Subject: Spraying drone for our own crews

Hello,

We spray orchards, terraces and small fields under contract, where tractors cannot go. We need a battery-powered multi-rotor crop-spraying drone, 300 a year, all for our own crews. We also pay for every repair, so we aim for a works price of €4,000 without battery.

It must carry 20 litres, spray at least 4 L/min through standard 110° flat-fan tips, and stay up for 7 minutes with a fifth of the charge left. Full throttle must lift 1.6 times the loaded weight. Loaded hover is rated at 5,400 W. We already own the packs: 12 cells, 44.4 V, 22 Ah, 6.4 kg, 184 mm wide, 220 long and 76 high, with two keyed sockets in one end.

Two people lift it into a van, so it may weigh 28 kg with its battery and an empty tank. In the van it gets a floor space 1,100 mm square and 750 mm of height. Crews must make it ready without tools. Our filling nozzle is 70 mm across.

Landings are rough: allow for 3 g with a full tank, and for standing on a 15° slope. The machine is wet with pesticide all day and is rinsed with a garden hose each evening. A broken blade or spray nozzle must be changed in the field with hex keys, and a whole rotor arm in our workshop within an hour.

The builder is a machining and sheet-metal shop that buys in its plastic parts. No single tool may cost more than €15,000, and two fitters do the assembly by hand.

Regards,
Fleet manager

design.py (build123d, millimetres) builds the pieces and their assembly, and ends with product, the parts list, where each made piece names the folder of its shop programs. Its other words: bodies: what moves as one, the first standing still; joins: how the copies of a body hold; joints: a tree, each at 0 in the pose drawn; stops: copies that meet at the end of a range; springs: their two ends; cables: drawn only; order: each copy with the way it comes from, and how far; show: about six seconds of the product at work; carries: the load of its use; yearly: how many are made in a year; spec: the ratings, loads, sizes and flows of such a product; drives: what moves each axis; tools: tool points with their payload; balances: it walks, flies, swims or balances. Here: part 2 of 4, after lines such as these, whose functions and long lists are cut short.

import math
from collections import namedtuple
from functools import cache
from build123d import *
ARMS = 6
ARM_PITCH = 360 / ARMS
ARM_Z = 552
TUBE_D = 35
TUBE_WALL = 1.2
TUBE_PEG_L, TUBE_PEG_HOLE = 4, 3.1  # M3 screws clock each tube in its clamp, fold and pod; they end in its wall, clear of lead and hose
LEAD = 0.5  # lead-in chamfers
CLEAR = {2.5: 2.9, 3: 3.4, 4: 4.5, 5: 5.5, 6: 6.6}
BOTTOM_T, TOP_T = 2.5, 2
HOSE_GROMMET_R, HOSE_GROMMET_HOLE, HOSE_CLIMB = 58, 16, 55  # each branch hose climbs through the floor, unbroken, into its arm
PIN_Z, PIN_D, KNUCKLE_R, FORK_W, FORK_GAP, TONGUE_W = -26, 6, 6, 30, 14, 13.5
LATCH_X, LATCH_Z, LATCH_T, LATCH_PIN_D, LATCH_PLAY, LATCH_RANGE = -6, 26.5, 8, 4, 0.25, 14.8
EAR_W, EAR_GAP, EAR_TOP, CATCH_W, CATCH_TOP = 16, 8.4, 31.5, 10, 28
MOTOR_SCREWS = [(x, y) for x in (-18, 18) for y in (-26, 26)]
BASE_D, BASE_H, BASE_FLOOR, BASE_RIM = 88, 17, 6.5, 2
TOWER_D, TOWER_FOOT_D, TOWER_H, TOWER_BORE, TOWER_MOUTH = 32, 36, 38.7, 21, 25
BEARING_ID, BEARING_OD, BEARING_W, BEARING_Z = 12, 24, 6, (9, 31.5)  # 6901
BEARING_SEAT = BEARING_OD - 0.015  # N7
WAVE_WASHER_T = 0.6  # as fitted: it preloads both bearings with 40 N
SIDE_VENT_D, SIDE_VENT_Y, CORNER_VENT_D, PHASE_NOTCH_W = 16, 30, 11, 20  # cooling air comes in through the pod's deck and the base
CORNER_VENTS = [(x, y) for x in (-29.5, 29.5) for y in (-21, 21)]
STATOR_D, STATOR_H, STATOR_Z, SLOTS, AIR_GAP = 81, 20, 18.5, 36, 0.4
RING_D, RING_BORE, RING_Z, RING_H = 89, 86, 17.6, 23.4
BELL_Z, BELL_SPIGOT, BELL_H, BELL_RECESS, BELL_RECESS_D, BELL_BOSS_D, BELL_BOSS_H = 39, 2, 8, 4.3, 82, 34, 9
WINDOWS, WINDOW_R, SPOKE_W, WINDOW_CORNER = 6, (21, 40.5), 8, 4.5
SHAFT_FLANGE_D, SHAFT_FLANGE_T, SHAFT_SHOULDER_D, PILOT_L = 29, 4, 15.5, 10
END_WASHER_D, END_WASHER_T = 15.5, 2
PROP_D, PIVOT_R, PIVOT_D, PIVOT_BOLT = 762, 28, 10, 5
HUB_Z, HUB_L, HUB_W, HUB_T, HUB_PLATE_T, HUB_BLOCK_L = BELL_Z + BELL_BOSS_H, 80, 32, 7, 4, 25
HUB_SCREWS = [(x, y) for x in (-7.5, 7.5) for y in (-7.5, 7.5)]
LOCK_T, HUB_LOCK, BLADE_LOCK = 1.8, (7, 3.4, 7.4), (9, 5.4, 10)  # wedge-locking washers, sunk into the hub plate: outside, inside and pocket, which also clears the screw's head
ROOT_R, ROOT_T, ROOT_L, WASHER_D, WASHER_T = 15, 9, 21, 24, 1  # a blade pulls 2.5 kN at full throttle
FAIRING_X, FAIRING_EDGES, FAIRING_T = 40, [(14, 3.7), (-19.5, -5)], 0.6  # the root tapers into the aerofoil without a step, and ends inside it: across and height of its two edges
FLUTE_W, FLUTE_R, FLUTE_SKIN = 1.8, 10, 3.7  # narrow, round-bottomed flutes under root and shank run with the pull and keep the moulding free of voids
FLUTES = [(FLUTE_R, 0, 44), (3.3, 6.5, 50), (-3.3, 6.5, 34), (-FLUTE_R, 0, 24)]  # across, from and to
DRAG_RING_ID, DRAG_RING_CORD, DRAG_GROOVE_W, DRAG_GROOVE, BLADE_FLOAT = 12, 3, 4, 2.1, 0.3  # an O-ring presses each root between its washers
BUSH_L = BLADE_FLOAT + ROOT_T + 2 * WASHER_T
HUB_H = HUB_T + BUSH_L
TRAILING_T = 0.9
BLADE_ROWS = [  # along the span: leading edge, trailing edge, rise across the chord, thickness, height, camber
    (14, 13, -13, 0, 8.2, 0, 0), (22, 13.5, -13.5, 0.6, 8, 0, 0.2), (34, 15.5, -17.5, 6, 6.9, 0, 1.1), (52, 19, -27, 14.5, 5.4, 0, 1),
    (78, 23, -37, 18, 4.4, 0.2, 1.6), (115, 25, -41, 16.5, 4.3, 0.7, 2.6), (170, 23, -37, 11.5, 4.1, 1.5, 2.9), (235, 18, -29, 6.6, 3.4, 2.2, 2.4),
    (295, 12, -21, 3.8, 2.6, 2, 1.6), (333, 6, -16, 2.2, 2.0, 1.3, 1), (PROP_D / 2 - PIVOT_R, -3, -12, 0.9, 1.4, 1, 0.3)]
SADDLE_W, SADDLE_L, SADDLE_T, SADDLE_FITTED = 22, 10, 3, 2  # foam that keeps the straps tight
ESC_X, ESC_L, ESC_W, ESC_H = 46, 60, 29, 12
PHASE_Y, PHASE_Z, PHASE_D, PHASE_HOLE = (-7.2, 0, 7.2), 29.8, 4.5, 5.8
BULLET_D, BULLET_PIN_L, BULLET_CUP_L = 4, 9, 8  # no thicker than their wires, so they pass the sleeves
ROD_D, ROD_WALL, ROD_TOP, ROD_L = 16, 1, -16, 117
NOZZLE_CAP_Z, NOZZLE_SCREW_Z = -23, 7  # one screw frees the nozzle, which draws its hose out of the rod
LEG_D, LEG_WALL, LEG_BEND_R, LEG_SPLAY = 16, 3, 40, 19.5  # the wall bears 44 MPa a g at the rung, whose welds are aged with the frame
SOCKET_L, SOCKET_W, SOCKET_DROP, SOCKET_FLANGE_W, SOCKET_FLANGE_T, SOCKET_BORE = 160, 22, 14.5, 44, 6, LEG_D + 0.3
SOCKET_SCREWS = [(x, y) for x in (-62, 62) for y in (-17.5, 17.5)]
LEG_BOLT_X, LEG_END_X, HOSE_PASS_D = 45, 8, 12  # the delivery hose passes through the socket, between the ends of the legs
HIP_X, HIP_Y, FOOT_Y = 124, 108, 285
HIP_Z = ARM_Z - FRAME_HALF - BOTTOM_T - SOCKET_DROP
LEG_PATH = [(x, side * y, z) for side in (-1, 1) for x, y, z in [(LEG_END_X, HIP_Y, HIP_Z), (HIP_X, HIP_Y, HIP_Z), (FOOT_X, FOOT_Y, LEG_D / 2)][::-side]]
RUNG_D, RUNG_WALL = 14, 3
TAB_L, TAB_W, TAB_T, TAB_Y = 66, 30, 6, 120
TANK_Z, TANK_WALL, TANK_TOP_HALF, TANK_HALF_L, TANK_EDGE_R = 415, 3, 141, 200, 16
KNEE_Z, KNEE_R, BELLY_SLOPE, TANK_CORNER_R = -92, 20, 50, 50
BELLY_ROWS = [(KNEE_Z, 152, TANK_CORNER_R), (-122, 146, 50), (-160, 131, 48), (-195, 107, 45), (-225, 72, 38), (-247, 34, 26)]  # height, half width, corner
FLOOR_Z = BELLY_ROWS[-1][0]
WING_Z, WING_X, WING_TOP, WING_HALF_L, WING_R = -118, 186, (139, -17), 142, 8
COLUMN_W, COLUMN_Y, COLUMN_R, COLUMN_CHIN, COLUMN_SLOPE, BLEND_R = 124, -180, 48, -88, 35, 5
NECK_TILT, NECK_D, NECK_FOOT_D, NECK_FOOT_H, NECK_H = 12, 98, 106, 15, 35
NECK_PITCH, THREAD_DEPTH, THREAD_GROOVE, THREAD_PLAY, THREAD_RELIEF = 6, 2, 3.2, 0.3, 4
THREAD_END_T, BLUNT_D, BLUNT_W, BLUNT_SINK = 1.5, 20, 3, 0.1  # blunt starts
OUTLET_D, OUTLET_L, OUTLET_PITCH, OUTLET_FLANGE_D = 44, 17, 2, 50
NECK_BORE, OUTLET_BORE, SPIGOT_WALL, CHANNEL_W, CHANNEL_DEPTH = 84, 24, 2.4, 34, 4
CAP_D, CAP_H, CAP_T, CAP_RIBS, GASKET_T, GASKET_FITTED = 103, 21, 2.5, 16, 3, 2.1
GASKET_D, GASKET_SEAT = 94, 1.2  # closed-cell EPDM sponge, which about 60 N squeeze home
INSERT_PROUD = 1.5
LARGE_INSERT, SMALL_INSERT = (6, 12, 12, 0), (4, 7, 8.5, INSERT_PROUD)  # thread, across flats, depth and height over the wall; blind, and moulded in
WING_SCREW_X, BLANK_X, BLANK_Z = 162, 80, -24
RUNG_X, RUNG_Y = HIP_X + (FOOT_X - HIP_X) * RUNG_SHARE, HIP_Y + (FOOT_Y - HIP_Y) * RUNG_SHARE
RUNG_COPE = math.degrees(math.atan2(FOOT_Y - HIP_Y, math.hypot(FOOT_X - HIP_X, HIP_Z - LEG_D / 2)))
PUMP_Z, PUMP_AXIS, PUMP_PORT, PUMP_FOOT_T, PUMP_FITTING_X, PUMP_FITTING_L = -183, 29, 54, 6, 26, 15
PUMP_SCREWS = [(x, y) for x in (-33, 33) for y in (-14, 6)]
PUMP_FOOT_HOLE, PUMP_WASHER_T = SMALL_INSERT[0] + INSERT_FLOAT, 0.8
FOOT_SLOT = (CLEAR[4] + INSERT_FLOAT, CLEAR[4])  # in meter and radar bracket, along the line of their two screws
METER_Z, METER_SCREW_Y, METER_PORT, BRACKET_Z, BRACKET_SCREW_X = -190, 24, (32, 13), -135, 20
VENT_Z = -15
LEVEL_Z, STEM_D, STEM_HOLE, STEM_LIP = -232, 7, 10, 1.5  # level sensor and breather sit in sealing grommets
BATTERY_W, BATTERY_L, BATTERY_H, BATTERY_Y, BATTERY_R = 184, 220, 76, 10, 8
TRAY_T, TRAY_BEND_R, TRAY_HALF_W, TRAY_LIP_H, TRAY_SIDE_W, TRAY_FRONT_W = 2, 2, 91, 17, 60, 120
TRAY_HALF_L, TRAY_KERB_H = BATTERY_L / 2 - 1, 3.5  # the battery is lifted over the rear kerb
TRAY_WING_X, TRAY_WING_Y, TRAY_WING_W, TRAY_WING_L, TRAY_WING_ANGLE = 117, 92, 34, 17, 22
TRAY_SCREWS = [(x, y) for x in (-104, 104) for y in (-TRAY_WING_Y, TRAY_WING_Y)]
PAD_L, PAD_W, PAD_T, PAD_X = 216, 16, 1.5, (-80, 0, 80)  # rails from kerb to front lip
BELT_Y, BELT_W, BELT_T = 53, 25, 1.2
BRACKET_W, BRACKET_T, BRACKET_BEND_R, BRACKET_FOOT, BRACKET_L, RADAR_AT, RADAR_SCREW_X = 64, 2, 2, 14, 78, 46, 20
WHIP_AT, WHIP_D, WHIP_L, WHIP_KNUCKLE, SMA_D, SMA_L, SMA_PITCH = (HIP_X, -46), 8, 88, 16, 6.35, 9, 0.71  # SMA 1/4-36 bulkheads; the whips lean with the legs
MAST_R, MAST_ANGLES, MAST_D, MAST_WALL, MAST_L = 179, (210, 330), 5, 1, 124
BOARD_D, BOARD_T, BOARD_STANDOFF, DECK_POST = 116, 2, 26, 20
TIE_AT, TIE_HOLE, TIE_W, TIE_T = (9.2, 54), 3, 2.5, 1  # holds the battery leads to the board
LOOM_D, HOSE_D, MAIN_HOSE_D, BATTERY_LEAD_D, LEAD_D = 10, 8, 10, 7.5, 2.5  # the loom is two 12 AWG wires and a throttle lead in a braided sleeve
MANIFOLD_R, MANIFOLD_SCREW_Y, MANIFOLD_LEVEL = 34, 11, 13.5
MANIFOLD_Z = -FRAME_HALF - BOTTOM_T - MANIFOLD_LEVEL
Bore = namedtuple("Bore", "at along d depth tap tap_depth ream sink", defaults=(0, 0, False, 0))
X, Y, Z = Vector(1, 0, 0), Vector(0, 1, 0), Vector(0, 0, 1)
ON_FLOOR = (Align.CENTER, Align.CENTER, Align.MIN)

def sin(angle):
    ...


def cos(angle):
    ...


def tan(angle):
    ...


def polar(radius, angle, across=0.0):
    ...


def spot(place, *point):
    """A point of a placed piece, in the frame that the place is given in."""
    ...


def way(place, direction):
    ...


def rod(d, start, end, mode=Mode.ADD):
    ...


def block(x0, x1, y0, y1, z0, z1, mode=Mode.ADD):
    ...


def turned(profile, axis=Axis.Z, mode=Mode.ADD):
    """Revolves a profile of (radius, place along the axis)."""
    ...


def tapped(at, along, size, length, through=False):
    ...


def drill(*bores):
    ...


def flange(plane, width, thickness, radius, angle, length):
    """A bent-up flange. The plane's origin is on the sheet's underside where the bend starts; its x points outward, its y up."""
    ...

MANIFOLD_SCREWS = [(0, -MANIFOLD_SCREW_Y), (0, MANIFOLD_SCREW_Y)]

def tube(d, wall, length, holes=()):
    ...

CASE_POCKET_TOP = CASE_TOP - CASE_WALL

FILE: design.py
ROD_HOLE = Bore((ROD_L - NOZZLE_SCREW_Z, 0, ROD_D / 2), -Z, TUBE_PEG_HOLE, 2 * ROD_WALL)


def make_drop_rod():
    return tube(ROD_D, ROD_WALL, ROD_L, [ROD_HOLE])


# ---------------------------------------------------------------- motor and propeller
BEARING_TOP = BEARING_Z[1] + BEARING_W
BASE_OUTSIDE = [(BASE_D / 2 - 1.5, 0), (BASE_D / 2, 1.5), (BASE_D / 2, BASE_H)]
BASE_TOWER = [(TOWER_D / 2 - LEAD, TOWER_H), (TOWER_D / 2, TOWER_H - LEAD), (TOWER_D / 2, STATOR_Z), (TOWER_FOOT_D / 2, STATOR_Z), (TOWER_FOOT_D / 2, BASE_H), (BASE_D / 2, BASE_H)]
BASE_LOWER_SEAT = [(TOWER_MOUTH / 2, 0), (TOWER_MOUTH / 2, BEARING_Z[0] - 1), (BEARING_SEAT / 2, BEARING_Z[0]), (BEARING_SEAT / 2, BEARING_Z[0] + BEARING_W), (TOWER_BORE / 2, BEARING_Z[0] + BEARING_W)]
BASE_UPPER_SEAT = [(BEARING_SEAT / 2 + LEAD, TOWER_H), (BEARING_SEAT / 2, TOWER_H - LEAD), (BEARING_SEAT / 2, BEARING_Z[1]), (TOWER_BORE / 2, BEARING_Z[1])]
BASE_THREADS = [tapped((x, y, BASE_FLOOR), -Z, 4, BASE_FLOOR, through=True) for x, y in MOTOR_SCREWS]
BASE_VENTS = [(SIDE_VENT_D, [(0, -SIDE_VENT_Y), (0, SIDE_VENT_Y)]), (CORNER_VENT_D, CORNER_VENTS)]


def make_motor_base():
    """A bearing is pressed into each end of the tower, up to its shoulder."""
    with BuildPart() as base:
        turned([*BASE_OUTSIDE, *BASE_TOWER[-2::-1], *BASE_UPPER_SEAT, *BASE_LOWER_SEAT[::-1]])
        with BuildSketch(Plane.XY.offset(BASE_FLOOR)):
            Circle(BASE_D / 2 - BASE_RIM)
            with Locations((-BASE_D / 2, 0)):
                Rectangle(10, PHASE_NOTCH_W)
            Circle(TOWER_FOOT_D / 2, mode=Mode.SUBTRACT)
        extrude(amount=BASE_H - BASE_FLOOR, mode=Mode.SUBTRACT)
        drill(*BASE_THREADS, *[Bore((x, y, 0), Z, d, BASE_FLOOR) for d, places in BASE_VENTS for x, y in places])
    return base.part


def ring(outside, inside, length, edge):
    r = outside / 2
    with BuildPart() as piece:
        turned([(inside / 2, 0), (r, 0), (r, length - edge), (r - edge, length), (inside / 2, length)])
    return piece.part


BUSH_BORE = PIVOT_BOLT + 0.1


def make_pivot_bush():
    return ring(PIVOT_D, BUSH_BORE, BUSH_L, 0.2)


def make_end_washer():
    return ring(END_WASHER_D, CLEAR[5], END_WASHER_T, 0.3)


SHAFT_END, SHAFT_TOP = BEARING_Z[0], BELL_Z + BELL_RECESS  # the end washer hands the thrust to the lower bearing
SHAFT_SHOULDER = BEARING_TOP + WAVE_WASHER_T
JOURNAL_R, PILOT_R = BEARING_ID / 2 - 0.006, BEARING_ID / 2 + 0.015  # g6: the unbalance turns with the shaft, so the inner rings slide on and the outer ones are tight
SHAFT_LOWER = [(JOURNAL_R - LEAD, SHAFT_END), (JOURNAL_R, SHAFT_END + LEAD), (JOURNAL_R, SHAFT_SHOULDER), (SHAFT_SHOULDER_D / 2, SHAFT_SHOULDER),
               (SHAFT_SHOULDER_D / 2, SHAFT_TOP - SHAFT_FLANGE_T), (SHAFT_FLANGE_D / 2, SHAFT_TOP - SHAFT_FLANGE_T), (SHAFT_FLANGE_D / 2, SHAFT_TOP)]
SHAFT_UPPER = [(PILOT_R - LEAD, SHAFT_TOP + PILOT_L), (PILOT_R, SHAFT_TOP + PILOT_L - LEAD), (PILOT_R, SHAFT_TOP), (SHAFT_FLANGE_D / 2, SHAFT_TOP)]
SHAFT_END_THREAD = tapped((0, 0, SHAFT_END), Z, 5, 10)
SHAFT_THREADS = [tapped((x, y, SHAFT_TOP), -Z, 3, SHAFT_FLANGE_T, through=True) for x, y in HUB_SCREWS]


def make_motor_shaft():
    with BuildPart() as shaft:
        turned([(0, SHAFT_END), *SHAFT_LOWER, *SHAFT_UPPER[-2::-1], (0, SHAFT_TOP + PILOT_L)])
        drill(SHAFT_END_THREAD, *SHAFT_THREADS)
    return shaft.part


BELL_OUTSIDE = [(RING_BORE / 2 - 0.33, 0), (RING_BORE / 2 - 0.03, 0.3), (RING_BORE / 2 - 0.03, BELL_SPIGOT), (RING_D / 2, BELL_SPIGOT), (RING_D / 2, 5)]
BELL_TOP = [(BELL_BOSS_D / 2 - LEAD, BELL_BOSS_H), (BELL_BOSS_D / 2, BELL_BOSS_H - LEAD), (BELL_BOSS_D / 2, BELL_H), (37, BELL_H), (RING_D / 2, 5)]
BELL_INSIDE = [(BELL_RECESS_D / 2, 0), (BELL_RECESS_D / 2, BELL_RECESS), (BEARING_ID / 2 + LEAD, BELL_RECESS), (BEARING_ID / 2, BELL_RECESS + LEAD), (BEARING_ID / 2, BELL_BOSS_H)]
BELL_HOLES = [Bore((x, y, BELL_BOSS_H), -Z, CLEAR[3], BELL_BOSS_H - BELL_RECESS) for x, y in HUB_SCREWS]


def bell_window():
    """One cooling window, centred on +x."""
    with BuildSketch() as window:
        Circle(WINDOW_R[1])
        Circle(WINDOW_R[0], mode=Mode.SUBTRACT)
        apex = SPOKE_W / 2 / sin(180 / WINDOWS)
        Polygon((apex, 0), (apex + 60, -60 * tan(180 / WINDOWS)), (apex + 60, 60 * tan(180 / WINDOWS)), align=None, mode=Mode.INTERSECT)
        fillet([v for v in window.vertices() if abs(v.Y) > 1], WINDOW_CORNER)
    return window.sketch.face()


def make_motor_bell():
    window = bell_window()
    with BuildPart() as bell:
        turned([*BELL_OUTSIDE, *BELL_TOP[-2::-1], *BELL_INSIDE[::-1]])
        with BuildSketch():
            with PolarLocations(0, WINDOWS):
                add(window)
        extrude(amount=BELL_BOSS_H, mode=Mode.SUBTRACT)
        drill(*BELL_HOLES)
    return bell.part


HUB_HOLES = [Bore((0, 0, 0), Z, BEARING_ID + 0.1, HUB_H, ream=True, sink=BEARING_ID + 1.1), *[Bore((x, y, 0), Z, CLEAR[3], HUB_H) for x, y in HUB_SCREWS],
             *[tapped((x, 0, 0), Z, PIVOT_BOLT, HUB_T, through=True) for x in (-PIVOT_R, PIVOT_R)]]
DRAG_RING_R = (DRAG_RING_ID + DRAG_RING_CORD) / 2


def hub_outline():
    with BuildSketch() as outline:
        RectangleRounded(HUB_L, HUB_W, 14)
    return outline.sketch.face()


def make_propeller_hub():
    outline = hub_outline()
    with BuildPart() as hub:
        extrude(outline, HUB_T)
        Box(HUB_BLOCK_L, HUB_W, HUB_H, align=ON_FLOOR)
        with BuildSketch(Plane.XY.offset(HUB_T)):
            with Locations((-PIVOT_R, 0), (PIVOT_R, 0)):
                Circle(DRAG_RING_R + DRAG_GROOVE_W / 2)
                Circle(DRAG_RING_R - DRAG_GROOVE_W / 2, mode=Mode.SUBTRACT)
        extrude(amount=-DRAG_GROOVE, mode=Mode.SUBTRACT)
        drill(*HUB_HOLES)
    return hub.part


HUB_PLATE_HOLES = [*[Bore((x, y, HUB_PLATE_T), -Z, d, depth) for x, y in HUB_SCREWS for d, depth in ((CLEAR[3], HUB_PLATE_T), (HUB_LOCK[2], LOCK_T))],
                   *[Bore((x, 0, HUB_PLATE_T), -Z, d, depth) for x in (-PIVOT_R, PIVOT_R) for d, depth in ((BUSH_BORE, HUB_PLATE_T), (BLADE_LOCK[2], LOCK_T))]]


def make_hub_plate():
    outline = hub_outline()
    with BuildPart() as plate:
        extrude(outline, HUB_PLATE_T)
        drill(*HUB_PLATE_HOLES)
    return plate.part


def aerofoil(x, lead, trail, rise, thickness, height, camber):
    """A blade's section. It is sheared to its pitch, so that both sides draw from the mould."""
    def point(share, side):
        half = 5 * thickness * (0.2969 * share**0.5 - 0.126 * share - 0.3516 * share**2 + 0.2843 * share**3 - 0.1036 * share**4)
        half = half * (1 - TRAILING_T / thickness / 3) + TRAILING_T / 2 * share
        return Vector(x, lead + (trail - lead) * share, height + rise * (0.45 - share) + 4 * camber * share * (1 - share) + side * half)

    shares = (1, 0.8, 0.6, 0.4, 0.25, 0.12, 0.04)
    points = [*(point(s, 1) for s in shares), point(0, 0), *(point(s, -1) for s in shares[::-1])]
    steps = [*(-math.sqrt(s) for s in shares), 0, *(math.sqrt(s) for s in shares[::-1])]
    return Face(Wire([Edge.make_spline(points, parameters=steps), Edge.make_line(points[-1], points[0])]))


def fairing_section(x, edges, thickness):
    """A flat bar between a leading and a trailing edge, drafted from its middle."""
    (lead, lead_z), (trail, trail_z) = edges
    half, draft = thickness / 2, thickness / 2 * tan(1)
    corners = [(lead - draft, lead_z - half), (lead, lead_z), (lead - draft, lead_z + half), (trail + draft, trail_z + half), (trail, trail_z), (trail + draft, trail_z - half)]
    return Face(Wire.make_polygon([(x, y, z) for y, z in corners]))


def blade_flutes():
    half, floor = FLUTE_W / 2, ROOT_T / 2 - FLUTE_SKIN
    mouth = half + (ROOT_T + floor) * tan(1)
    with BuildPart() as flutes:
        with BuildSketch(Plane.YZ) as section:
            with Locations((FLUTE_R, floor - half)):
                Circle(half)
                Polygon((-half, 0), (-mouth, -ROOT_T), (mouth, -ROOT_T), (half, 0), align=None)
        revolve(axis=Axis.Z, revolution_arc=180)
        for y, start, end in FLUTES:
            extrude(Plane.YZ.offset(start) * Pos(y - FLUTE_R, 0) * section.sketch_local, end - start)
            for x in {start, end} - {0}:
                with Locations((x, y, floor - half)):
                    Sphere(half)
                    Cone(mouth, half, ROOT_T, align=(Align.CENTER, Align.CENTER, Align.MAX))
    return flutes.part


@cache
def make_blade_ccw():
    flutes = blade_flutes()
    with BuildPart() as blade:
        with BuildSketch():
            Circle(ROOT_R)
        extrude(amount=ROOT_T / 2, both=True, taper=1)
        loft([*(fairing_section(x, [(ROOT_R, 0), (-ROOT_R, 0)], ROOT_T) for x in (0, ROOT_L)), fairing_section(FAIRING_X, FAIRING_EDGES, FAIRING_T)], ruled=True)
        loft([aerofoil(*row) for row in BLADE_ROWS])
        add(flutes, mode=Mode.SUBTRACT)
        drill(Bore((0, 0, ROOT_T / 2), -Z, PIVOT_D + 0.2, ROOT_T))
    return blade.part


def make_blade_cw():
    other = make_blade_ccw()
    with BuildPart() as blade:
        mirror(other, about=Plane.XZ)
    return blade.part


# ---------------------------------------------------------------- legs
LEG_SOCKET_HOLES = [*[tapped((x, y, SOCKET_DROP), -Z, 4, SOCKET_FLANGE_T, through=True) for x, y in SOCKET_SCREWS],
                    *[Bore((x, SOCKET_W / 2, 0), -Y, CLEAR[4], SOCKET_W) for x in (-LEG_BOLT_X, LEG_BOLT_X)],
                    Bore((0, SOCKET_W / 2, ARM_Z + MANIFOLD_Z - HIP_Z), -Y, HOSE_PASS_D, SOCKET_W)]


def leg_socket_section():
    with BuildSketch() as section:
        Circle(SOCKET_W / 2)
        Rectangle(SOCKET_W, SOCKET_DROP, align=(Align.CENTER, Align.MIN))
        with Locations((0, SOCKET_DROP - SOCKET_FLANGE_T / 2)):
            RectangleRounded(SOCKET_FLANGE_W, SOCKET_FLANGE_T, 1)
        fillet([v for v in section.vertices() if abs(abs(v.X) - SOCKET_W / 2) < 0.01 and v.Y > 1], 1.5)
        Circle(SOCKET_BORE / 2, mode=Mode.SUBTRACT)
    return section.sketch.face()


def make_leg_socket():
    section = leg_socket_section()
    with BuildPart() as socket:
        extrude(Plane.YZ * section, SOCKET_L / 2, both=True)
        drill(*LEG_SOCKET_HOLES, *[Bore((side * SOCKET_L / 2, 0, 0), X * -side, SOCKET_BORE, 1, sink=SOCKET_BORE + 2) for side in (-1, 1)])
    return socket.part


LEG_HOLES = [Bore((LEG_BOLT_X, side * (HIP_Y + LEG_D / 2), HIP_Z), Y * -side, CLEAR[4], LEG_D) for side in (-1, 1)]


def make_leg_frame():
    with BuildPart() as leg:
        with BuildLine() as path:
            FilletPolyline(*LEG_PATH, radius=LEG_BEND_R)
        with BuildSketch(Plane(LEG_PATH[0], z_dir=X)):
            Circle(LEG_D / 2)
            Circle(LEG_D / 2 - LEG_WALL, mode=Mode.SUBTRACT)
        sweep(path=path.line)
        drill(*LEG_HOLES)
    return leg.part


COPE_D, RUNG_HALF = LEG_D + 0.1, RUNG_Y - 4
RUNG_VENT = Bore((0, 0, -RUNG_D / 2), Z, 3, 4)


def make_rung():
    with BuildPart() as rung:
        with BuildSketch(Plane.YZ):
            Circle(RUNG_D / 2)
            Circle(RUNG_D / 2 - RUNG_WALL, mode=Mode.SUBTRACT)
        extrude(amount=RUNG_HALF, both=True)
        for side in (-1, 1):
            leg = Vector(-side * sin(RUNG_COPE), 0, cos(RUNG_COPE))
            rod(COPE_D, X * side * RUNG_Y - leg * 20, X * side * RUNG_Y + leg * 20, Mode.SUBTRACT)
        drill(RUNG_VENT)
    return rung.part


def make_tank_tab():
    with BuildPart() as tab:
        with BuildSketch():
            with Locations((TAB_L / 2 - 10, 0)):
                RectangleRounded(TAB_L, TAB_W, 5)
            Circle(4, mode=Mode.SUBTRACT)  # wide, for the weldment's tolerance
        extrude(amount=TAB_T)
    return tab.part


# ---------------------------------------------------------------- tank and battery tray
def belly_half_l(z):
    return TANK_HALF_L - (KNEE_Z - z) / tan(BELLY_SLOPE)


def on_belly(z, rear=False):
    """A place on the tank's front or rear slope: y runs up the slope and z out of the tank."""
    return Rot(0, 0, 180 * rear) * Pos(0, -belly_half_l(z), z) * Rot(180 - BELLY_SLOPE, 0, 0)


NECK = Pos(0, COLUMN_Y, 0) * Rot(NECK_TILT, 0, 0)
VENT = Pos(0, COLUMN_Y - COLUMN_W / 2, VENT_Z) * Rot(90, 0, 0)
PUMP, METER, BRACKET = on_belly(PUMP_Z), on_belly(METER_Z, True), on_belly(BRACKET_Z, True)
WING_INSERTS = [Pos(x, y, WING_Z) * Rot(180, 0, 0) for x in (WING_SCREW_X, -WING_SCREW_X) for y in (-TAB_Y, TAB_Y)]
PUMP_INSERTS = [PUMP * Pos(x, y) for x, y in PUMP_SCREWS]
METER_INSERTS = [METER * Pos(0, y) for y in (-METER_SCREW_Y, METER_SCREW_Y)]
BRACKET_INSERTS = [BRACKET * Pos(x, 0) for x in (-BRACKET_SCREW_X, BRACKET_SCREW_X)]
TRAY_INSERTS = [Pos(x, y + BATTERY_Y) for x, y in TRAY_SCREWS]
BLANK_INSERTS = [Pos(x, -TANK_HALF_L, BLANK_Z) * Rot(90, 0, 0) for x in (-BLANK_X, BLANK_X)]
SMALL_INSERTS = [*PUMP_INSERTS, *METER_INSERTS, *BRACKET_INSERTS, *TRAY_INSERTS, *BLANK_INSERTS]
LEVEL = on_belly(LEVEL_Z, True)
TANK_HOLES = [Bore(place.position, way(place, -Z), STEM_HOLE, 2 * TANK_WALL) for place in (LEVEL, VENT)]
TANK_OPENINGS = [Bore(spot(NECK, 0, 0, NECK_FOOT_H), way(NECK, -Z), NECK_BORE + 2 * SPIGOT_WALL + 0.2, TANK_WALL + 1), Bore((0, 0, FLOOR_Z), Z, OUTLET_BORE + 2 * SPIGOT_WALL + 0.2, TANK_WALL + 1)]


@cache
def tank_body(inset=0.0):
    """The tank as a closed solid: its outside, or with an inset the room for the liquid."""
    with BuildPart() as main:
        with BuildSketch(Plane.XY.offset(KNEE_Z)):
            RectangleRounded(2 * (BELLY_ROWS[0][1] - inset), 2 * (TANK_HALF_L - inset), TANK_CORNER_R - inset)
        with BuildSketch(Plane.XY.offset(-inset)):
            RectangleRounded(2 * (TANK_TOP_HALF - 0.9 * inset), 2 * (TANK_HALF_L - inset), TANK_CORNER_R - inset)
        loft(ruled=True)
        for k, (z, half, radius) in enumerate(BELLY_ROWS):
            before, after = BELLY_ROWS[max(k - 1, 0)], BELLY_ROWS[min(k + 1, len(BELLY_ROWS) - 1)]
            flare = (before[1] - after[1]) / (before[0] - after[0])
            lift = inset * (z == FLOOR_Z)
            width, length = half + lift * flare - inset * math.hypot(1, flare), belly_half_l(z + lift) - inset / sin(BELLY_SLOPE)
            with BuildSketch(Plane.XY.offset(z + lift)):
                RectangleRounded(2 * (width if k else half - inset), 2 * (length if k else TANK_HALF_L - inset), radius - inset)
        loft()
        fillet([e for e in main.edges() if abs(e.center().Z - KNEE_Z) < 0.01], KNEE_R - inset)
        fillet(main.edges().group_by(Axis.Z)[-1], TANK_EDGE_R - inset)
    with BuildPart() as wings:
        with BuildSketch(Plane.XZ):
            Polygon((-WING_X, WING_Z), (WING_X, WING_Z), WING_TOP, (-WING_TOP[0], WING_TOP[1]), align=None)
            if inset:
                offset(amount=-inset, kind=Kind.INTERSECTION)
        extrude(amount=WING_HALF_L - inset, both=True)
        fillet(wings.edges(), WING_R - inset)
    with BuildPart() as column:
        with BuildSketch(Plane((0, COLUMN_Y, -inset))):
            RectangleRounded(COLUMN_W - 2 * inset, COLUMN_W - 2 * inset, COLUMN_R - inset)
        extrude(amount=-200)
        split(bisect_by=Plane((0, COLUMN_Y - COLUMN_W / 2, COLUMN_CHIN), z_dir=(0, sin(COLUMN_SLOPE), cos(COLUMN_SLOPE))).offset(inset))
        ends = column.faces().sort_by(Axis.Z)
        fillet([*ends[-1].edges(), *ends[0].edges()], WING_R - inset)
    with BuildPart() as foot:
        rod(NECK_FOOT_D - 2 * inset, spot(NECK, 0, 0, -22), spot(NECK, 0, 0, NECK_FOOT_H - inset))
        if inset:
            fillet(foot.faces().sort_by(Axis.Z)[-1].edges(), 1.5)
    main, wings, column, foot = main.part, wings.part, column.part, foot.part
    with BuildPart() as tank:
        add(main)
        add(wings)
        fillet(tank.edges(Select.NEW).sort_by_distance((-TANK_TOP_HALF, 0, 0))[0], BLEND_R + inset)  # runs on round the wing
        add(column)
        fillet([e for e in tank.edges(Select.NEW) if e.center().Z < -inset - 0.01], BLEND_R + inset)
        add(foot)
        if inset:
            fillet(tank.edges(Select.NEW), inset)
        with BuildSketch(Plane.YZ):  # channels for the battery's straps, which also stiffen the top
            with Locations((BATTERY_Y - BELT_Y, 10 - CHANNEL_DEPTH), (BATTERY_Y + BELT_Y, 10 - CHANNEL_DEPTH)):
                SlotOverall(CHANNEL_W + 10 + 2 * inset, 20 + 2 * inset)
        extrude(amount=WING_X, both=True, mode=Mode.SUBTRACT)
        split(bisect_by=Plane.YZ, keep=Keep.BOTTOM)
        mirror(about=Plane.YZ)
    return tank.part


def insert_body(size, across, depth, proud):
    """A blind insert without its thread: a hexagon and a knurled body against turning, and a groove between them against pulling."""
    r, neck = across / 2, -TANK_WALL - 1.5
    with BuildPart() as body:
        hexagon(across, -TANK_WALL, proud)
        turned([(0, -TANK_WALL), (r - 0.8, -TANK_WALL), (r - 0.8, neck), (r, neck), (r, 1 - depth), (r - 1, -depth), (0, -depth)])
    return body.part


def insert_boss(size, across, depth, proud):
    """The wall that closes over an insert."""
    r = across / 2 + TANK_WALL
    with BuildPart() as boss:
        turned([(0, 0), (r + 2.5, 0), (r + 2.5, -TANK_WALL), (r + 0.7, -TANK_WALL - 0.8), (r, -TANK_WALL - 2.5), (r, -depth - TANK_WALL), (0, -depth - TANK_WALL)])
        fillet(boss.edges().sort_by(Axis.Z)[0], TANK_WALL + 0.5)
    return boss.part


def at_inserts(shape):
    return [piece for sizes, places in ((LARGE_INSERT, WING_INSERTS), (SMALL_INSERT, SMALL_INSERTS)) for piece in copies(shape(*sizes), places)]


def make_tank():
    outside, room, inserts, bosses = tank_body(), tank_body(TANK_WALL), at_inserts(insert_body), at_inserts(insert_boss)
    with BuildPart() as hollow:
        add(room)
        add(bosses, mode=Mode.SUBTRACT)
    with BuildPart() as tank:
        add(outside)
        add(hollow.part, mode=Mode.SUBTRACT)
        add(inserts, mode=Mode.SUBTRACT)
        drill(*TANK_OPENINGS, *TANK_HOLES)
    return tank.part


def fitting_outside(d, flange_d, flange_t, length):
    """A threaded tank fitting, from its mouth to its weld face at 0."""
    return [(d / 2 - 1, length), (d / 2, length - 1), (d / 2, flange_t), (flange_d / 2 - 1, flange_t), (flange_d / 2, flange_t - 1), (flange_d / 2, 0)]


def fitting_spigot(bore):
    r = bore / 2 + SPIGOT_WALL
    return [(r - LEAD, -TANK_WALL), (r, LEAD - TANK_WALL), (r, 0)]


NECK_OUTSIDE, OUTLET_OUTSIDE = fitting_outside(NECK_D, NECK_FOOT_D, 2.5, NECK_H - NECK_FOOT_H), fitting_outside(OUTLET_D, OUTLET_FLANGE_D, 2, OUTLET_L)


def tank_fitting(outside, bore):
    with BuildPart() as fitting:
        turned([(bore / 2, outside[0][1]), *outside, *fitting_spigot(bore)[::-1], (bore / 2, -TANK_WALL)])
    return fitting.part


NECK_L, NECK_FLANGE_T = NECK_OUTSIDE[0][1], NECK_OUTSIDE[2][1]
NECK_ROOT_R, NECK_GROOVE_Z = NECK_D / 2 - THREAD_DEPTH, NECK_L + NECK_PITCH / 2


def thread_groove(r0, r1, z, low, high):
    """The turns of the cap's right-hand thread between two heights. The groove's middle passes +x at z."""
    section = Face(Wire.make_polygon([(r, 0, side * THREAD_GROOVE / 2) for r, side in ((r0, -1), (r1, -1), (r1, 1), (r0, 1))]))
    turn = Solid.sweep(section, Wire([Edge.make_helix(NECK_PITCH, NECK_PITCH, (r0 + r1) / 2)]), is_frenet=True)
    return [turn.moved(Pos(0, 0, z + k * NECK_PITCH)) for k in range(math.floor((low - z) / NECK_PITCH), math.ceil((high - z) / NECK_PITCH))]


Blunt = namedtuple("Blunt", "r z start arc")  # a scallop's centre line, its lower face, and its angles from the thread's tip inward


def thread_ends(r, z, low, high):
    """The blunt starts of a thread that runs between two heights. The groove's middle passes +x at z."""
    per_mm, half = 360 / NECK_PITCH, THREAD_GROOVE / 2
    return [Blunt(r, low - 1, (low - z + half) * per_mm % 360, THREAD_END_T * per_mm),
            Blunt(r, high + 1 - BLUNT_W, (high - z - half) * per_mm % 360, -THREAD_END_T * per_mm)]


def blunt(ends):
    for end in ends:
        with BuildSketch(Plane.XY.offset(end.z)) as scallop:
            SlotArc(Edge.make_three_point_arc(*(polar(end.r, end.start + end.arc * share) for share in (0, 0.5, 1))), BLUNT_D)
        extrude(scallop.sketch, BLUNT_W, dir=Z, mode=Mode.SUBTRACT)


NECK_THREAD_FOOT = NECK_FLANGE_T + THREAD_RELIEF
NECK_THREAD_ENDS = thread_ends(NECK_ROOT_R - BLUNT_SINK + BLUNT_D / 2, NECK_GROOVE_Z, NECK_THREAD_FOOT, NECK_L)


def make_filler_neck():
    blank, top = tank_fitting(NECK_OUTSIDE, NECK_BORE), NECK_THREAD_FOOT
    with BuildPart() as grooves:
        add(thread_groove(NECK_ROOT_R + 0.02, NECK_D / 2 + 1, NECK_GROOVE_Z, top - 2, NECK_L + 2))
        split(bisect_by=Plane.XY.offset(top - 1))
    with BuildPart() as neck:
        add(blank)
        turned([(NECK_ROOT_R, NECK_FLANGE_T), (NECK_D, NECK_FLANGE_T), (NECK_D, top), (NECK_ROOT_R, top)], mode=Mode.SUBTRACT)
        add(grooves.part, mode=Mode.SUBTRACT)
        blunt(NECK_THREAD_ENDS)
    return neck.part


def make_outlet_spigot():
    return tank_fitting(OUTLET_OUTSIDE, OUTLET_BORE)

CAP_ROOM = CAP_H - CAP_T
CAP_Z, CAP_RELIEF_Z = NECK_H + GASKET_FITTED - CAP_ROOM, CAP_ROOM - GASKET_SEAT
CAP_BORE_R, CAP_ROOT_R = NECK_ROOT_R + THREAD_PLAY, NECK_D / 2 + THREAD_PLAY
CAP_GROOVE_Z = NECK_FOOT_H + NECK_GROOVE_Z + NECK_PITCH / 2 - CAP_Z
CAP_THREAD_L = CAP_RELIEF_Z - THREAD_RELIEF
CAP_THREAD_ENDS = thread_ends(CAP_ROOT_R + BLUNT_SINK - BLUNT_D / 2, CAP_GROOVE_Z, 0, CAP_THREAD_L)


def cap_blank():
    with BuildPart() as cap:
        Cone(CAP_D / 2 + 0.4, CAP_D / 2, CAP_H, align=ON_FLOOR)
        fillet(cap.edges().sort_by(Axis.Z)[-1], 3)
        with PolarLocations(CAP_D / 2 - 0.8, CAP_RIBS):
            Cone(2.2, 1.8, CAP_H - 3.5, align=ON_FLOOR)
    return cap.part


def make_fill_cap():
    blank, relief = cap_blank(), CAP_THREAD_L
    with BuildPart() as grooves:
        add(thread_groove(CAP_BORE_R - 1, CAP_ROOT_R - 0.02, CAP_GROOVE_Z, -2, relief + 2))
        split(bisect_by=Plane.XY.offset(relief + 1), keep=Keep.BOTTOM)
    with BuildPart() as cap:
        add(blank)
        turned([(0, 0), (CAP_BORE_R + 1, 0), (CAP_BORE_R, 1), (CAP_BORE_R, relief), (CAP_ROOT_R, relief), (CAP_ROOT_R, CAP_RELIEF_Z), (GASKET_D / 2, CAP_RELIEF_Z),
                (GASKET_D / 2, CAP_ROOM), (0, CAP_ROOM)], mode=Mode.SUBTRACT)
        add(grooves.part, mode=Mode.SUBTRACT)
        blunt(CAP_THREAD_ENDS)
    return cap.part


def gasket(outside, inside):
    with BuildPart() as piece:
        with BuildSketch():
            Circle(outside / 2)
            Circle(inside / 2, mode=Mode.SUBTRACT)
        extrude(amount=GASKET_T)
    return piece.part


def make_cap_gasket():
    return gasket(GASKET_D + 0.5, NECK_BORE - 1)


def tray_floor():
    with BuildSketch() as floor:
        Rectangle(2 * TRAY_HALF_W, 2 * TRAY_HALF_L)
        with Locations((0, -TRAY_WING_Y), (0, TRAY_WING_Y)):
            Rectangle(2 * TRAY_WING_X, TRAY_WING_W)
        with Locations(*TRAY_SCREWS):
            Circle(CLEAR[5] / 2, mode=Mode.SUBTRACT)
        with GridLocations(84, 2 * BELT_Y, 2, 2):
            RectangleRounded(60, 66, 10, mode=Mode.SUBTRACT)
    return floor.sketch.face()


def make_battery_pad():
    with BuildPart() as pad:
        with BuildSketch():
            RectangleRounded(PAD_W, PAD_L, 4)
        extrude(amount=PAD_T)
    return pad.part


TRAY_FLANGES = [  # where the bend starts, outward direction, width, angle, length
    *[((side * TRAY_HALF_W, 0), X * side, TRAY_SIDE_W, 90, TRAY_LIP_H) for side in (-1, 1)],
    ((0, -TRAY_HALF_L), -Y, TRAY_FRONT_W, 90, TRAY_LIP_H), ((0, TRAY_HALF_L), Y, TRAY_FRONT_W, 90, TRAY_KERB_H),
    *[((side * TRAY_WING_X, y), X * side, TRAY_WING_W, TRAY_WING_ANGLE, TRAY_WING_L) for side in (-1, 1) for y in (-TRAY_WING_Y, TRAY_WING_Y)]]


def make_battery_tray():
    floor = tray_floor()
    flanges = [flange(Plane(at, x_dir=out, z_dir=out.cross(Z)), width, TRAY_T, TRAY_BEND_R, angle, length) for at, out, width, angle, length in TRAY_FLANGES]
    with BuildPart() as tray:
        extrude(floor, TRAY_T)
        add(flanges)
    return tray.part


BRACKET_SHELF = Pos(0, BRACKET_FOOT, BRACKET_BEND_R + BRACKET_T) * Rot(BELLY_SLOPE, 0, 0) * Pos(0, RADAR_AT, -BRACKET_BEND_R - BRACKET_T)


def bracket_foot():
    with BuildSketch() as foot:
        Rectangle(BRACKET_W, 2 * BRACKET_FOOT)
        with Locations((-BRACKET_SCREW_X, 0), (BRACKET_SCREW_X, 0)):
            SlotOverall(*FOOT_SLOT, mode=Mode.SUBTRACT)
    return foot.sketch.face()


def make_radar_bracket():
    foot, shelf = bracket_foot(), flange(Plane((0, BRACKET_FOOT), x_dir=Y, z_dir=X), BRACKET_W, BRACKET_T, BRACKET_BEND_R, BELLY_SLOPE, BRACKET_L)
    with BuildPart() as bracket:
        extrude(foot, BRACKET_T)
        add(shelf)
        drill(*[Bore(spot(BRACKET_SHELF, x, 0, 0), way(BRACKET_SHELF, Z), CLEAR[3], BRACKET_T) for x in (-RADAR_SCREW_X, RADAR_SCREW_X)])
    return bracket.part


# ---------------------------------------------------------------- standard parts
def hexagon(across, z0, z1, mode=Mode.ADD):
    with BuildSketch(Plane.XY.offset(z0)) as section:
        RegularPolygon(across / 2, 6, major_radius=False)
    extrude(section.sketch, z1 - z0, mode=mode)


@cache
def cap_screw(size, length):
    """ISO 4762"""
    head, key = {3: (5.5, 2.5), 4: (7, 3), 5: (8.5, 4), 6: (10, 5)}[size]
    with BuildPart() as screw:
        turned([(0, -length), (size / 2, -length), (size / 2, 0), (head / 2, 0), (head / 2, 0.9 * size), (0.45 * head, size), (0, size)])
        hexagon(key, 0.45 * size, size, Mode.SUBTRACT)
    return screw.part


@cache
def button_screw(size, length):
    """ISO 7380"""
    head, high, key = {2.5: (4.7, 1.4, 1.5), 3: (5.7, 1.65, 2), 4: (7.6, 2.2, 2.5), 5: (9.5, 2.75, 3), 6: (10.5, 3.3, 4)}[size]
    with BuildPart() as screw:
        turned([(0, -length), (size / 2, -length), (size / 2, 0), (head / 2, 0), (head / 2, 0.2 * high), (0.4 * head, 0.65 * high), (0.25 * head, high), (0, high)])
        hexagon(key, 0.4 * high, high, Mode.SUBTRACT)
    return screw.part


@cache
def lock_nut(size):
    """ISO 10511"""
    across, metal, high = {4: (7, 3.2, 5), 5: (8, 4.7, 6.2)}[size]
    with BuildPart() as nut:
        hexagon(across, 0, metal)
        turned([(0, metal), (0.47 * across, metal), (0.4 * across, high), (0, high)])
        rod(size, (0, 0, 0), (0, 0, high), Mode.SUBTRACT)
    return nut.part


@cache
def plain_ring(outside, inside, length):
    with BuildPart() as piece:
        turned([(inside / 2, 0), (outside / 2, 0), (outside / 2, length), (inside / 2, length)])
    return piece.part


def make_hinge_screw():
    """ISO 7379 shoulder screw"""
    with BuildPart() as screw:
        turned([(0, -FORK_W - 9.5), (2.5, -FORK_W - 9.5), (2.5, -FORK_W), (PIN_D / 2 - 0.015, -FORK_W), (PIN_D / 2 - 0.015, 0), (5, 0), (5, 4), (4.5, 4.5), (0, 4.5)])
        hexagon(3, 2, 4.5, Mode.SUBTRACT)
    return screw.part


def make_latch_pin():
    """ISO 2338"""
    with BuildPart() as pin:
        Cylinder(LATCH_PIN_D / 2, EAR_W, align=ON_FLOOR)
        chamfer(pin.edges().filter_by(GeomType.CIRCLE), 0.4)
    return pin.part


def o_ring(bore, cord):
    with BuildPart() as seal:
        Torus((bore + cord) / 2, cord / 2)
    return seal.part


def hex_post(length):
    """A male-female M3 spacer."""
    with BuildPart() as post:
        hexagon(5.5, 0, length)
        rod(3, (0, 0, -8), (0, 0, 0))
        rod(3, (0, 0, length - 8), (0, 0, length), Mode.SUBTRACT)
    return post.part


def tank_insert(size, across, depth, proud):
    body = insert_body(size, across, depth, proud)
    with BuildPart() as insert:
        add(body)
        rod(size, (0, 0, 2 - depth), (0, 0, proud), Mode.SUBTRACT)
    return insert.part


def grommet(hole, hose=False):
    """For the floor. A hose's grommet is a pierced membrane that closes round it."""
    bore, neck, lip = 0 if hose else hole / 2 - 2, hole / 2, hole / 2 + 1.2
    with BuildPart() as piece:
        turned([(bore, -1.5), (lip, -1.5), (lip, 0), (neck, 0), (neck, BOTTOM_T), (lip, BOTTOM_T), (lip, BOTTOM_T + 1.5), (bore, BOTTOM_T + 1.5)])
        if hose:
            climb = Vector(cos(HOSE_CLIMB), 0, sin(HOSE_CLIMB)) * hole
            rod(HOSE_D + 0.3, Z * BOTTOM_T / 2 - climb, Z * BOTTOM_T / 2 + climb, Mode.SUBTRACT)
    return piece.part


def sleeve(bore, d, lip, length):
    """A rubber cable sleeve with a lip at one end."""
    with BuildPart() as piece:
        turned([(bore / 2, -length), (d / 2 - 0.3, -length), (d / 2, 0.5 - length), (d / 2, 0), (lip / 2, 0), (lip / 2, 1), (bore / 2, 1)])
    return piece.part


def tube_grommet(hole, bore, climb=90):
    """A rubber grommet as it lies in the curved wall of an arm's tube, closed round the lead that climbs through it."""
    middle, lead = Z * (TUBE_D - TUBE_WALL) / 2, Vector(cos(climb), 0, sin(climb)) * TUBE_D / 2
    lips = Pos(-hole, 0) * tube(TUBE_D + 2, TUBE_WALL + 2, 2 * hole)
    wall = Pos(-hole, 0) * tube(TUBE_D, TUBE_WALL, 2 * hole, [Bore((hole, 0, TUBE_D / 2), -Z, hole, 8)])
    with BuildPart() as grommet:
        rod(hole + 2.4, (0, 0, 0), (0, 0, TUBE_D))
        add(lips, mode=Mode.INTERSECT)
        add(wall, mode=Mode.SUBTRACT)
        rod(bore, middle - lead, middle + lead, Mode.SUBTRACT)
    return grommet.part


STEM_GRIP = TANK_WALL + 2.5


def make_tank_grommet():
    bore, neck = STEM_D / 2 - 0.3, STEM_HOLE / 2
    with BuildPart() as grommet:
        turned([(bore, -STEM_GRIP), (neck - 0.5, -STEM_GRIP), (neck + 0.7, -TANK_WALL - 0.6), (neck, -TANK_WALL - 0.6), (neck, 0), (neck + 1.5, 0), (neck + 1.5, STEM_LIP), (bore, STEM_LIP)])
    return grommet.part


def make_saddle_pad():
    with BuildPart() as pad:
        with BuildSketch(Plane.YZ):
            Circle(TUBE_D / 2 + SADDLE_T)
            Circle(TUBE_D / 2, mode=Mode.SUBTRACT)
            Rectangle(SADDLE_W, TUBE_D, align=(Align.CENTER, Align.MIN), mode=Mode.INTERSECT)
        extrude(amount=SADDLE_L / 2, both=True)
    return pad.part


def make_cable_tie():
    inside, high = 2 * TIE_AT[0] - TIE_T, BOARD_T + 2 * (BATTERY_LEAD_D + 0.1)
    with BuildPart() as tie:
        with BuildSketch(Plane.XZ):
            with Locations((0, high / 2)):
                RectangleRounded(inside + 2 * TIE_T, high + 2 * TIE_T, TIE_T + 0.2)
                RectangleRounded(inside, high, 0.2, mode=Mode.SUBTRACT)
        extrude(amount=TIE_W / 2, both=True)
        block(-2, 2, -2.2, 2.2, high, high + 4)
    return tie.part


def make_leg_tie():
    """Holds the three sensor leads, which lie toward +x, to a leg."""
    with BuildPart() as tie:
        with BuildSketch():
            for grow, mode in ((TIE_T, Mode.ADD), (0, Mode.SUBTRACT)):
                Circle(LEG_D / 2 + grow, mode=mode)
                RectangleRounded(LEG_D / 2 + LEAD_D + 0.3 + grow, 3 * LEAD_D + 1 + 2 * grow, 1 + grow, align=(Align.MIN, Align.CENTER), mode=mode)
        extrude(amount=TIE_W / 2, both=True)
        block(-2, 2, LEG_D / 2 + 0.2, LEG_D / 2 + 4, -2.2, 2.2)
    return tie.part


# ---------------------------------------------------------------- bought units
def make_stator():
    bore = TOWER_D / 2 + 0.03
    with BuildPart() as stator:
        with BuildSketch():
            Circle(STATOR_D / 2)
            Circle(bore, mode=Mode.SUBTRACT)
            with PolarLocations(STATOR_D / 2, SLOTS, start_angle=180 / SLOTS):
                Rectangle(26, 1, mode=Mode.SUBTRACT)
        extrude(amount=STATOR_H)
        with BuildSketch(Plane.XY.offset(-3)):
            with PolarLocations(33, SLOTS):
                Rectangle(10, 3.6)
        extrude(amount=STATOR_H + 6)
    return stator.part


def make_magnet_ring():
    with BuildPart() as rotor:
        turned([(RING_BORE / 2, 0), (RING_D / 2 - 0.5, 0), (RING_D / 2, 0.5), (RING_D / 2, RING_H), (RING_BORE / 2, RING_H)])
        with BuildSketch(Plane.XY.offset(STATOR_Z - RING_Z)):
            with PolarLocations(STATOR_D / 2 + AIR_GAP, 42):
                Rectangle(2.4, 5, align=(Align.MIN, Align.CENTER))
        extrude(amount=STATOR_H)
    return rotor.part


def make_motor_controller():
    with BuildPart() as controller:
        block(0, ESC_L, -ESC_W / 2, ESC_W / 2, -ESC_H, 0)
        chamfer(controller.edges().group_by(Axis.Z)[0], 1)
        drill(*[Bore((ESC_L, y, PHASE_Z - CASE_POCKET_TOP), -X, BULLET_D - PLUG_GRIP, BULLET_PIN_L + 0.5) for y in PHASE_Y])
    return controller.part


def make_phase_plug():
    """The pin is slit into four sprung fingers."""
    r = BULLET_D / 2
    with BuildPart() as plug:
        turned([(0, -BULLET_PIN_L), (r - LEAD, -BULLET_PIN_L), (r, LEAD - BULLET_PIN_L), (r, 0), (PHASE_D / 2, 0), (PHASE_D / 2, BULLET_CUP_L), (0, BULLET_CUP_L)])
        rod(BULLET_D - 1.2, (0, 0, -BULLET_PIN_L), (0, 0, -1), Mode.SUBTRACT)
        with Locations((0, 0, -BULLET_PIN_L)), PolarLocations(0, 2, angular_range=180):
            Box(2 * BULLET_D, 0.4, BULLET_PIN_L - 1, align=ON_FLOOR, mode=Mode.SUBTRACT)
    return plug.part


NOZZLE_SPIGOT, NOZZLE_INLET, NOZZLE_THREAD_D, NOZZLE_END, NOZZLE_TIP = 26, 13, 18, -35, -53
NOZZLE_SCREW_END = ROD_D / 2 - TUBE_PEG_L - 0.6


def make_nozzle_body():
    spigot, valve = ROD_D / 2 - ROD_WALL - 0.12, Axis((0, 0, -11), -X)
    with BuildPart() as body:
        turned([(0, NOZZLE_SPIGOT), (spigot - LEAD, NOZZLE_SPIGOT), (spigot, NOZZLE_SPIGOT - LEAD), (spigot, 0), (8.5, 0), (8.5, -4), (7, -5), (7, NOZZLE_CAP_Z + 2),
                (NOZZLE_THREAD_D / 2, NOZZLE_CAP_Z), (NOZZLE_THREAD_D / 2, NOZZLE_END), (0, NOZZLE_END)])
        turned([(0, 0), (6, 0), (6, 9), (10, 13), (12.5, 13), (12.5, 23), (10.5, 25), (5, 25), (5, 33), (0, 34)], valve)  # anti-drip valve
        for k in range(8):
            y, z = polar(12, k * 45)
            rod(3, (-14, y, z - 11), (-22, y, z - 11))
        rod(HOSE_D, (0, 0, NOZZLE_SPIGOT), (0, 0, NOZZLE_INLET), Mode.SUBTRACT)
        rod(4, (0, 0, NOZZLE_INLET), (0, 0, NOZZLE_END), Mode.SUBTRACT)
        rod(3, (ROD_D / 2, 0, NOZZLE_SCREW_Z), (NOZZLE_SCREW_END, 0, NOZZLE_SCREW_Z), Mode.SUBTRACT)
    return body.part


def make_nozzle_cap():
    seat, tip = NOZZLE_END - NOZZLE_CAP_Z, NOZZLE_TIP - NOZZLE_CAP_Z
    with BuildPart() as cap:
        turned([(NOZZLE_THREAD_D / 2, 0), (12, 0), (13, -1), (13, -18), (10, -23), (5, -27), (3.5, tip), (0.8, tip), (0.8, tip + 2), (2.5, tip + 5), (2.5, seat), (NOZZLE_THREAD_D / 2, seat)])
        with PolarLocations(13, 10), Locations((0, 0, -9)):
            Cylinder(1.6, 15)
    return cap.part


def make_manifold():
    level = MANIFOLD_LEVEL
    ports = [(k * ARM_PITCH, HOSE_D, MANIFOLD_R) for k in range(ARMS)] + [(90, MAIN_HOSE_D, MANIFOLD_R + 6)]
    with BuildPart() as manifold:
        Cylinder(20, level + 8.5, align=ON_FLOOR)
        for angle, d, reach in ports:
            rod(d + 5, (*polar(17, angle), level), (*polar(reach, angle), level))
        rod(20, (0, 0, level - 4.5), (0, 0, level + 4.5), Mode.SUBTRACT)
        for angle, d, reach in ports:
            rod(d, (*polar(reach - 10, angle), level), (*polar(reach, angle), level), Mode.SUBTRACT)
            rod(d - 2, (*polar(8, angle), level), (*polar(reach, angle), level), Mode.SUBTRACT)
        drill(*[Bore((x, y, 0), Z, 3, 7) for x, y in MANIFOLD_SCREWS])
    return manifold.part


MOTOR_SOCKET, AUX_SOCKET, PLUG_DEPTH, PLUG_L, PLUG_GRIP = (20, 16, 8.4), (14, 10.4, 5.4), 7, 13, 0.04  # XT60 and XT30


def keyed(width, height, x0, x1, level, mode=Mode.ADD):
    """The one-way outline of an XT plug, along x."""
    w, h = width / 2, height / 2
    with BuildSketch(Plane((x0, 0, level), x_dir=Y, z_dir=X)) as section:
        Polygon((-w, -h), (w - 0.6 * h, -h), (w, -0.4 * h), (w, 0.4 * h), (w - 0.6 * h, h), (-w, h), align=None)
    extrude(section.sketch, x1 - x0, mode=mode)


def board_socket(length, width, height):
    with BuildPart() as socket:
        block(0, length, -width / 2, width / 2, 0, height)
        keyed(width - 2, height - 2, length - PLUG_DEPTH, length, height / 2, Mode.SUBTRACT)
    return socket.part


def board_plug(length, width, height):
    with BuildPart() as plug:
        keyed(width - 2 + PLUG_GRIP, height - 2 + PLUG_GRIP, length - PLUG_DEPTH, length, height / 2)
        keyed(width, height - 0.4, length, length + PLUG_L, height / 2)
    return plug.part


def module(length, width, height, fan=False):
    """A boxed unit with sockets in its -x and +x ends."""
    with BuildPart() as box:
        with BuildSketch():
            RectangleRounded(length, width, 3)
        extrude(amount=height)
        chamfer(box.edges().group_by(Axis.Z)[-1], 1)
        with Locations((0, 0, height / 2)), GridLocations(length, 9, 2, int(width // 12)):
            Box(3, 7, 4, mode=Mode.SUBTRACT)
        if fan:
            with BuildSketch(Plane.XY.offset(height)):
                Circle(14)
                Circle(5, mode=Mode.SUBTRACT)
                with PolarLocations(9.5, 7):
                    Rectangle(12, 1.5, rotation=25, mode=Mode.SUBTRACT)
            extrude(amount=-4, mode=Mode.SUBTRACT)
    return box.part


def make_antenna():
    with BuildPart() as antenna:
        turned([(0, 0), (MAST_D / 2 + 0.05, 0), (MAST_D / 2 + 0.05, -8), (3.5, -8), (5, 0), (9, 2), (22, 2), (23.5, 3.5), (23.5, 6), (21, 8), (12, 9.3), (0, 9.5)])
    return antenna.part


def make_radio_aerial():
    knuckle = Vector(0, 0, -WHIP_KNUCKLE)
    with BuildPart() as aerial:
        rod(SMA_D, (0, 0, 0), (0, 0, SMA_L))
        hexagon(WHIP_D + 1, -3, 0)
        rod(WHIP_D, (0, 0, -3), knuckle)
        with Locations(knuckle):
            Sphere(WHIP_D / 2 + 0.5)
        turned([(0, 0), (WHIP_D / 2, 0), (WHIP_D / 2 - 1, WHIP_L - 1), (WHIP_D / 2 - 2, WHIP_L), (0, WHIP_L)], Axis(knuckle, (sin(LEG_SPLAY), 0, -cos(LEG_SPLAY))))
    return aerial.part


def make_aerial_nut():
    with BuildPart() as nut:
        hexagon(WHIP_D + 1, 0, 3)
        rod(SMA_D, (0, 0, 0), (0, 0, 3), Mode.SUBTRACT)
    return nut.part


PUMP_ROTOR = [(0, -38), (3, -38), (3, -32), (12, -32), (12, 8), (3, 8), (3, 30), (0, 30)]
PUMP_SHAFT = Axis((0, 0, PUMP_AXIS), Y)


def make_pump_body():
    with BuildPart() as pump:
        turned([(0, -46), (16, -46), (20, -43), (21, -39), (21, -33), (20.3, -33), (20.3, 6), (22, 6), (22, 14), (0, 14)], PUMP_SHAFT)
        with BuildSketch(Plane((0, 12, PUMP_AXIS), x_dir=X, z_dir=Y)):
            RectangleRounded(50, 48, 14)
        extrude(amount=26)
        with BuildSketch(Plane((0, 38, PUMP_AXIS), x_dir=X, z_dir=Y)):
            RectangleRounded(44, 44, 12)
        extrude(amount=28, taper=4)
        with BuildSketch(Plane((0, 66, PUMP_AXIS + 2), x_dir=X, z_dir=Y)):  # pressure switch
            RectangleRounded(28, 24, 6)
        extrude(amount=26, taper=3)
        rod(11, (-8, 90, PUMP_AXIS + 3), (-8, 111, PUMP_AXIS + 3))
        for x in (-17, 17):
            for z in (-16, 16):
                rod(8, (x, 38, PUMP_AXIS + z), (x, 58, PUMP_AXIS + z))
        rod(16, (-PUMP_FITTING_X, PUMP_PORT, PUMP_AXIS), (PUMP_FITTING_X, PUMP_PORT, PUMP_AXIS))
        with BuildSketch(Plane.XY.offset(INSERT_PROUD)):
            with Locations(*{(0, y) for _, y in PUMP_SCREWS}):
                SlotCenterToCenter(2 * PUMP_SCREWS[-1][0], 16)
            with Locations((0, -4)):
                Rectangle(48, 30)
        extrude(amount=PUMP_FOOT_T)
        block(-17, 17, -19, 11, INSERT_PROUD, PUMP_AXIS - 8)
        drill(*[Bore((x, y, INSERT_PROUD), Z, PUMP_FOOT_HOLE, PUMP_FOOT_T) for x, y in PUMP_SCREWS])
        for side in (-1, 1):
            rod(11 - PLUG_GRIP, (side * 16, PUMP_PORT, PUMP_AXIS), (side * PUMP_FITTING_X, PUMP_PORT, PUMP_AXIS), Mode.SUBTRACT)
        rod(8, (-20, PUMP_PORT, PUMP_AXIS), (20, PUMP_PORT, PUMP_AXIS), Mode.SUBTRACT)
        turned([(r + 0.05 * (r > 0), y + math.copysign(0.05, y)) for r, y in PUMP_ROTOR], PUMP_SHAFT, Mode.SUBTRACT)
        rod(2, (0, -46, PUMP_AXIS), (0, -37, PUMP_AXIS), Mode.SUBTRACT)  # breathing hole
    return pump.part


def make_pump_rotor():
    with BuildPart() as rotor:
        turned(PUMP_ROTOR, PUMP_SHAFT)
    return rotor.part


def make_pump_fitting():
    with BuildPart() as fitting:
        turned([(4, -10), (5.5, -10), (5.5, 0), (9.5, 0), (9.5, PUMP_FITTING_L - 1), (8.5, PUMP_FITTING_L), (MAIN_HOSE_D / 2, PUMP_FITTING_L), (MAIN_HOSE_D / 2, 3), (4, 3)])
    return fitting.part


OUTLET_SEAL, OUTLET_BARB = 1.5, (42, -10)


def make_outlet_cap():
    reach, level = OUTLET_BARB
    with BuildPart() as cap:
        turned([(0, -19), (25, -19), (26, -18), (26, 13), (OUTLET_D / 2 + 1, 13), (OUTLET_D / 2, 12), (OUTLET_D / 2, -OUTLET_SEAL), (14, -OUTLET_SEAL), (14, -16), (0, -16)])
        rod(MAIN_HOSE_D + 4, (0, 20, level), (0, reach, level))
        rod(MAIN_HOSE_D, (0, reach - 10, level), (0, reach, level), Mode.SUBTRACT)
        rod(MAIN_HOSE_D - 2, (0, 0, level), (0, reach, level), Mode.SUBTRACT)
    return cap.part


def make_strainer():
    r = OUTLET_BORE / 2 - 0.5
    with BuildPart() as strainer:
        turned([(r - 1.5, -OUTLET_SEAL), (OUTLET_D / 2 - 0.5, -OUTLET_SEAL), (OUTLET_D / 2 - 0.5, 0.3), (r, 0.3), (r, 50), (0, 50), (0, 48.5), (r - 1.5, 48.5)])
        with Locations((0, 0, 25)), PolarLocations(r, 8):
            Box(6, 3, 42, mode=Mode.SUBTRACT)
    return strainer.part


BARBED_STEM = [(STEM_D / 2 - 0.6, -10), (STEM_D / 2 + 0.4, -STEM_GRIP - 0.1), (STEM_D / 2, -STEM_GRIP - 0.1), (STEM_D / 2, STEM_LIP)]  # snaps through its grommet


def make_breather():
    """An elbow vent valve. Its stem points along -z into the tank; y is up."""
    with BuildPart() as valve:
        turned([(0, -10), *BARBED_STEM, (0, STEM_LIP)])
        rod(11, (0, 0, STEM_LIP), (0, 0, 18))
        turned([(0, 0), (4, 0), (4, 22), (7.5, 25), (9.5, 30), (9.5, 34), (7, 39), (3, 42), (3, 47), (9, 47), (9, 49.5), (0, 49.5)], Axis((0, 0, 12.5), Y))
        rod(3, (0, 0, -10), (0, 0, 14), Mode.SUBTRACT)
        rod(2, (0, 0, 12.5), (0, 49.5, 12.5), Mode.SUBTRACT)
    return valve.part


def make_flow_meter():
    reach, level = METER_PORT
    with BuildPart() as meter:
        with BuildSketch(Plane.XY.offset(INSERT_PROUD)):
            SlotCenterToCenter(2 * METER_SCREW_Y, 12, rotation=90)
            with Locations((0, -METER_SCREW_Y), (0, METER_SCREW_Y)):
                SlotOverall(*FOOT_SLOT, rotation=90, mode=Mode.SUBTRACT)
        extrude(amount=3)
        rod(34, (0, 0, INSERT_PROUD), (0, 0, 24))
        rod(MAIN_HOSE_D + 4, (-reach, 0, level), (reach, 0, level))
        rod(MAIN_HOSE_D - 2, (-reach, 0, level), (reach, 0, level), Mode.SUBTRACT)
        for side in (-1, 1):
            rod(MAIN_HOSE_D, (side * (reach - 10), 0, level), (side * reach, 0, level), Mode.SUBTRACT)
    return meter.part


LEVEL_H = 7.5


def make_level_sensor():
    with BuildPart() as sensor:
        turned([(0, -16), (STEM_D / 2 - 1, -13), *BARBED_STEM, (0, STEM_LIP)])
        hexagon(14, STEM_LIP, LEVEL_H)
    return sensor.part


RADAR = (60, 56, 18)


def make_radar():
    with BuildPart() as radar:
        with BuildSketch():
            RectangleRounded(*RADAR[:2], 8)
        extrude(amount=RADAR[2])
        fillet(radar.edges().group_by(Axis.Z)[-1], 4)
        drill(*[Bore((x, 0, 0), Z, 3, 8) for x in (-RADAR_SCREW_X, RADAR_SCREW_X)])
    return radar.part
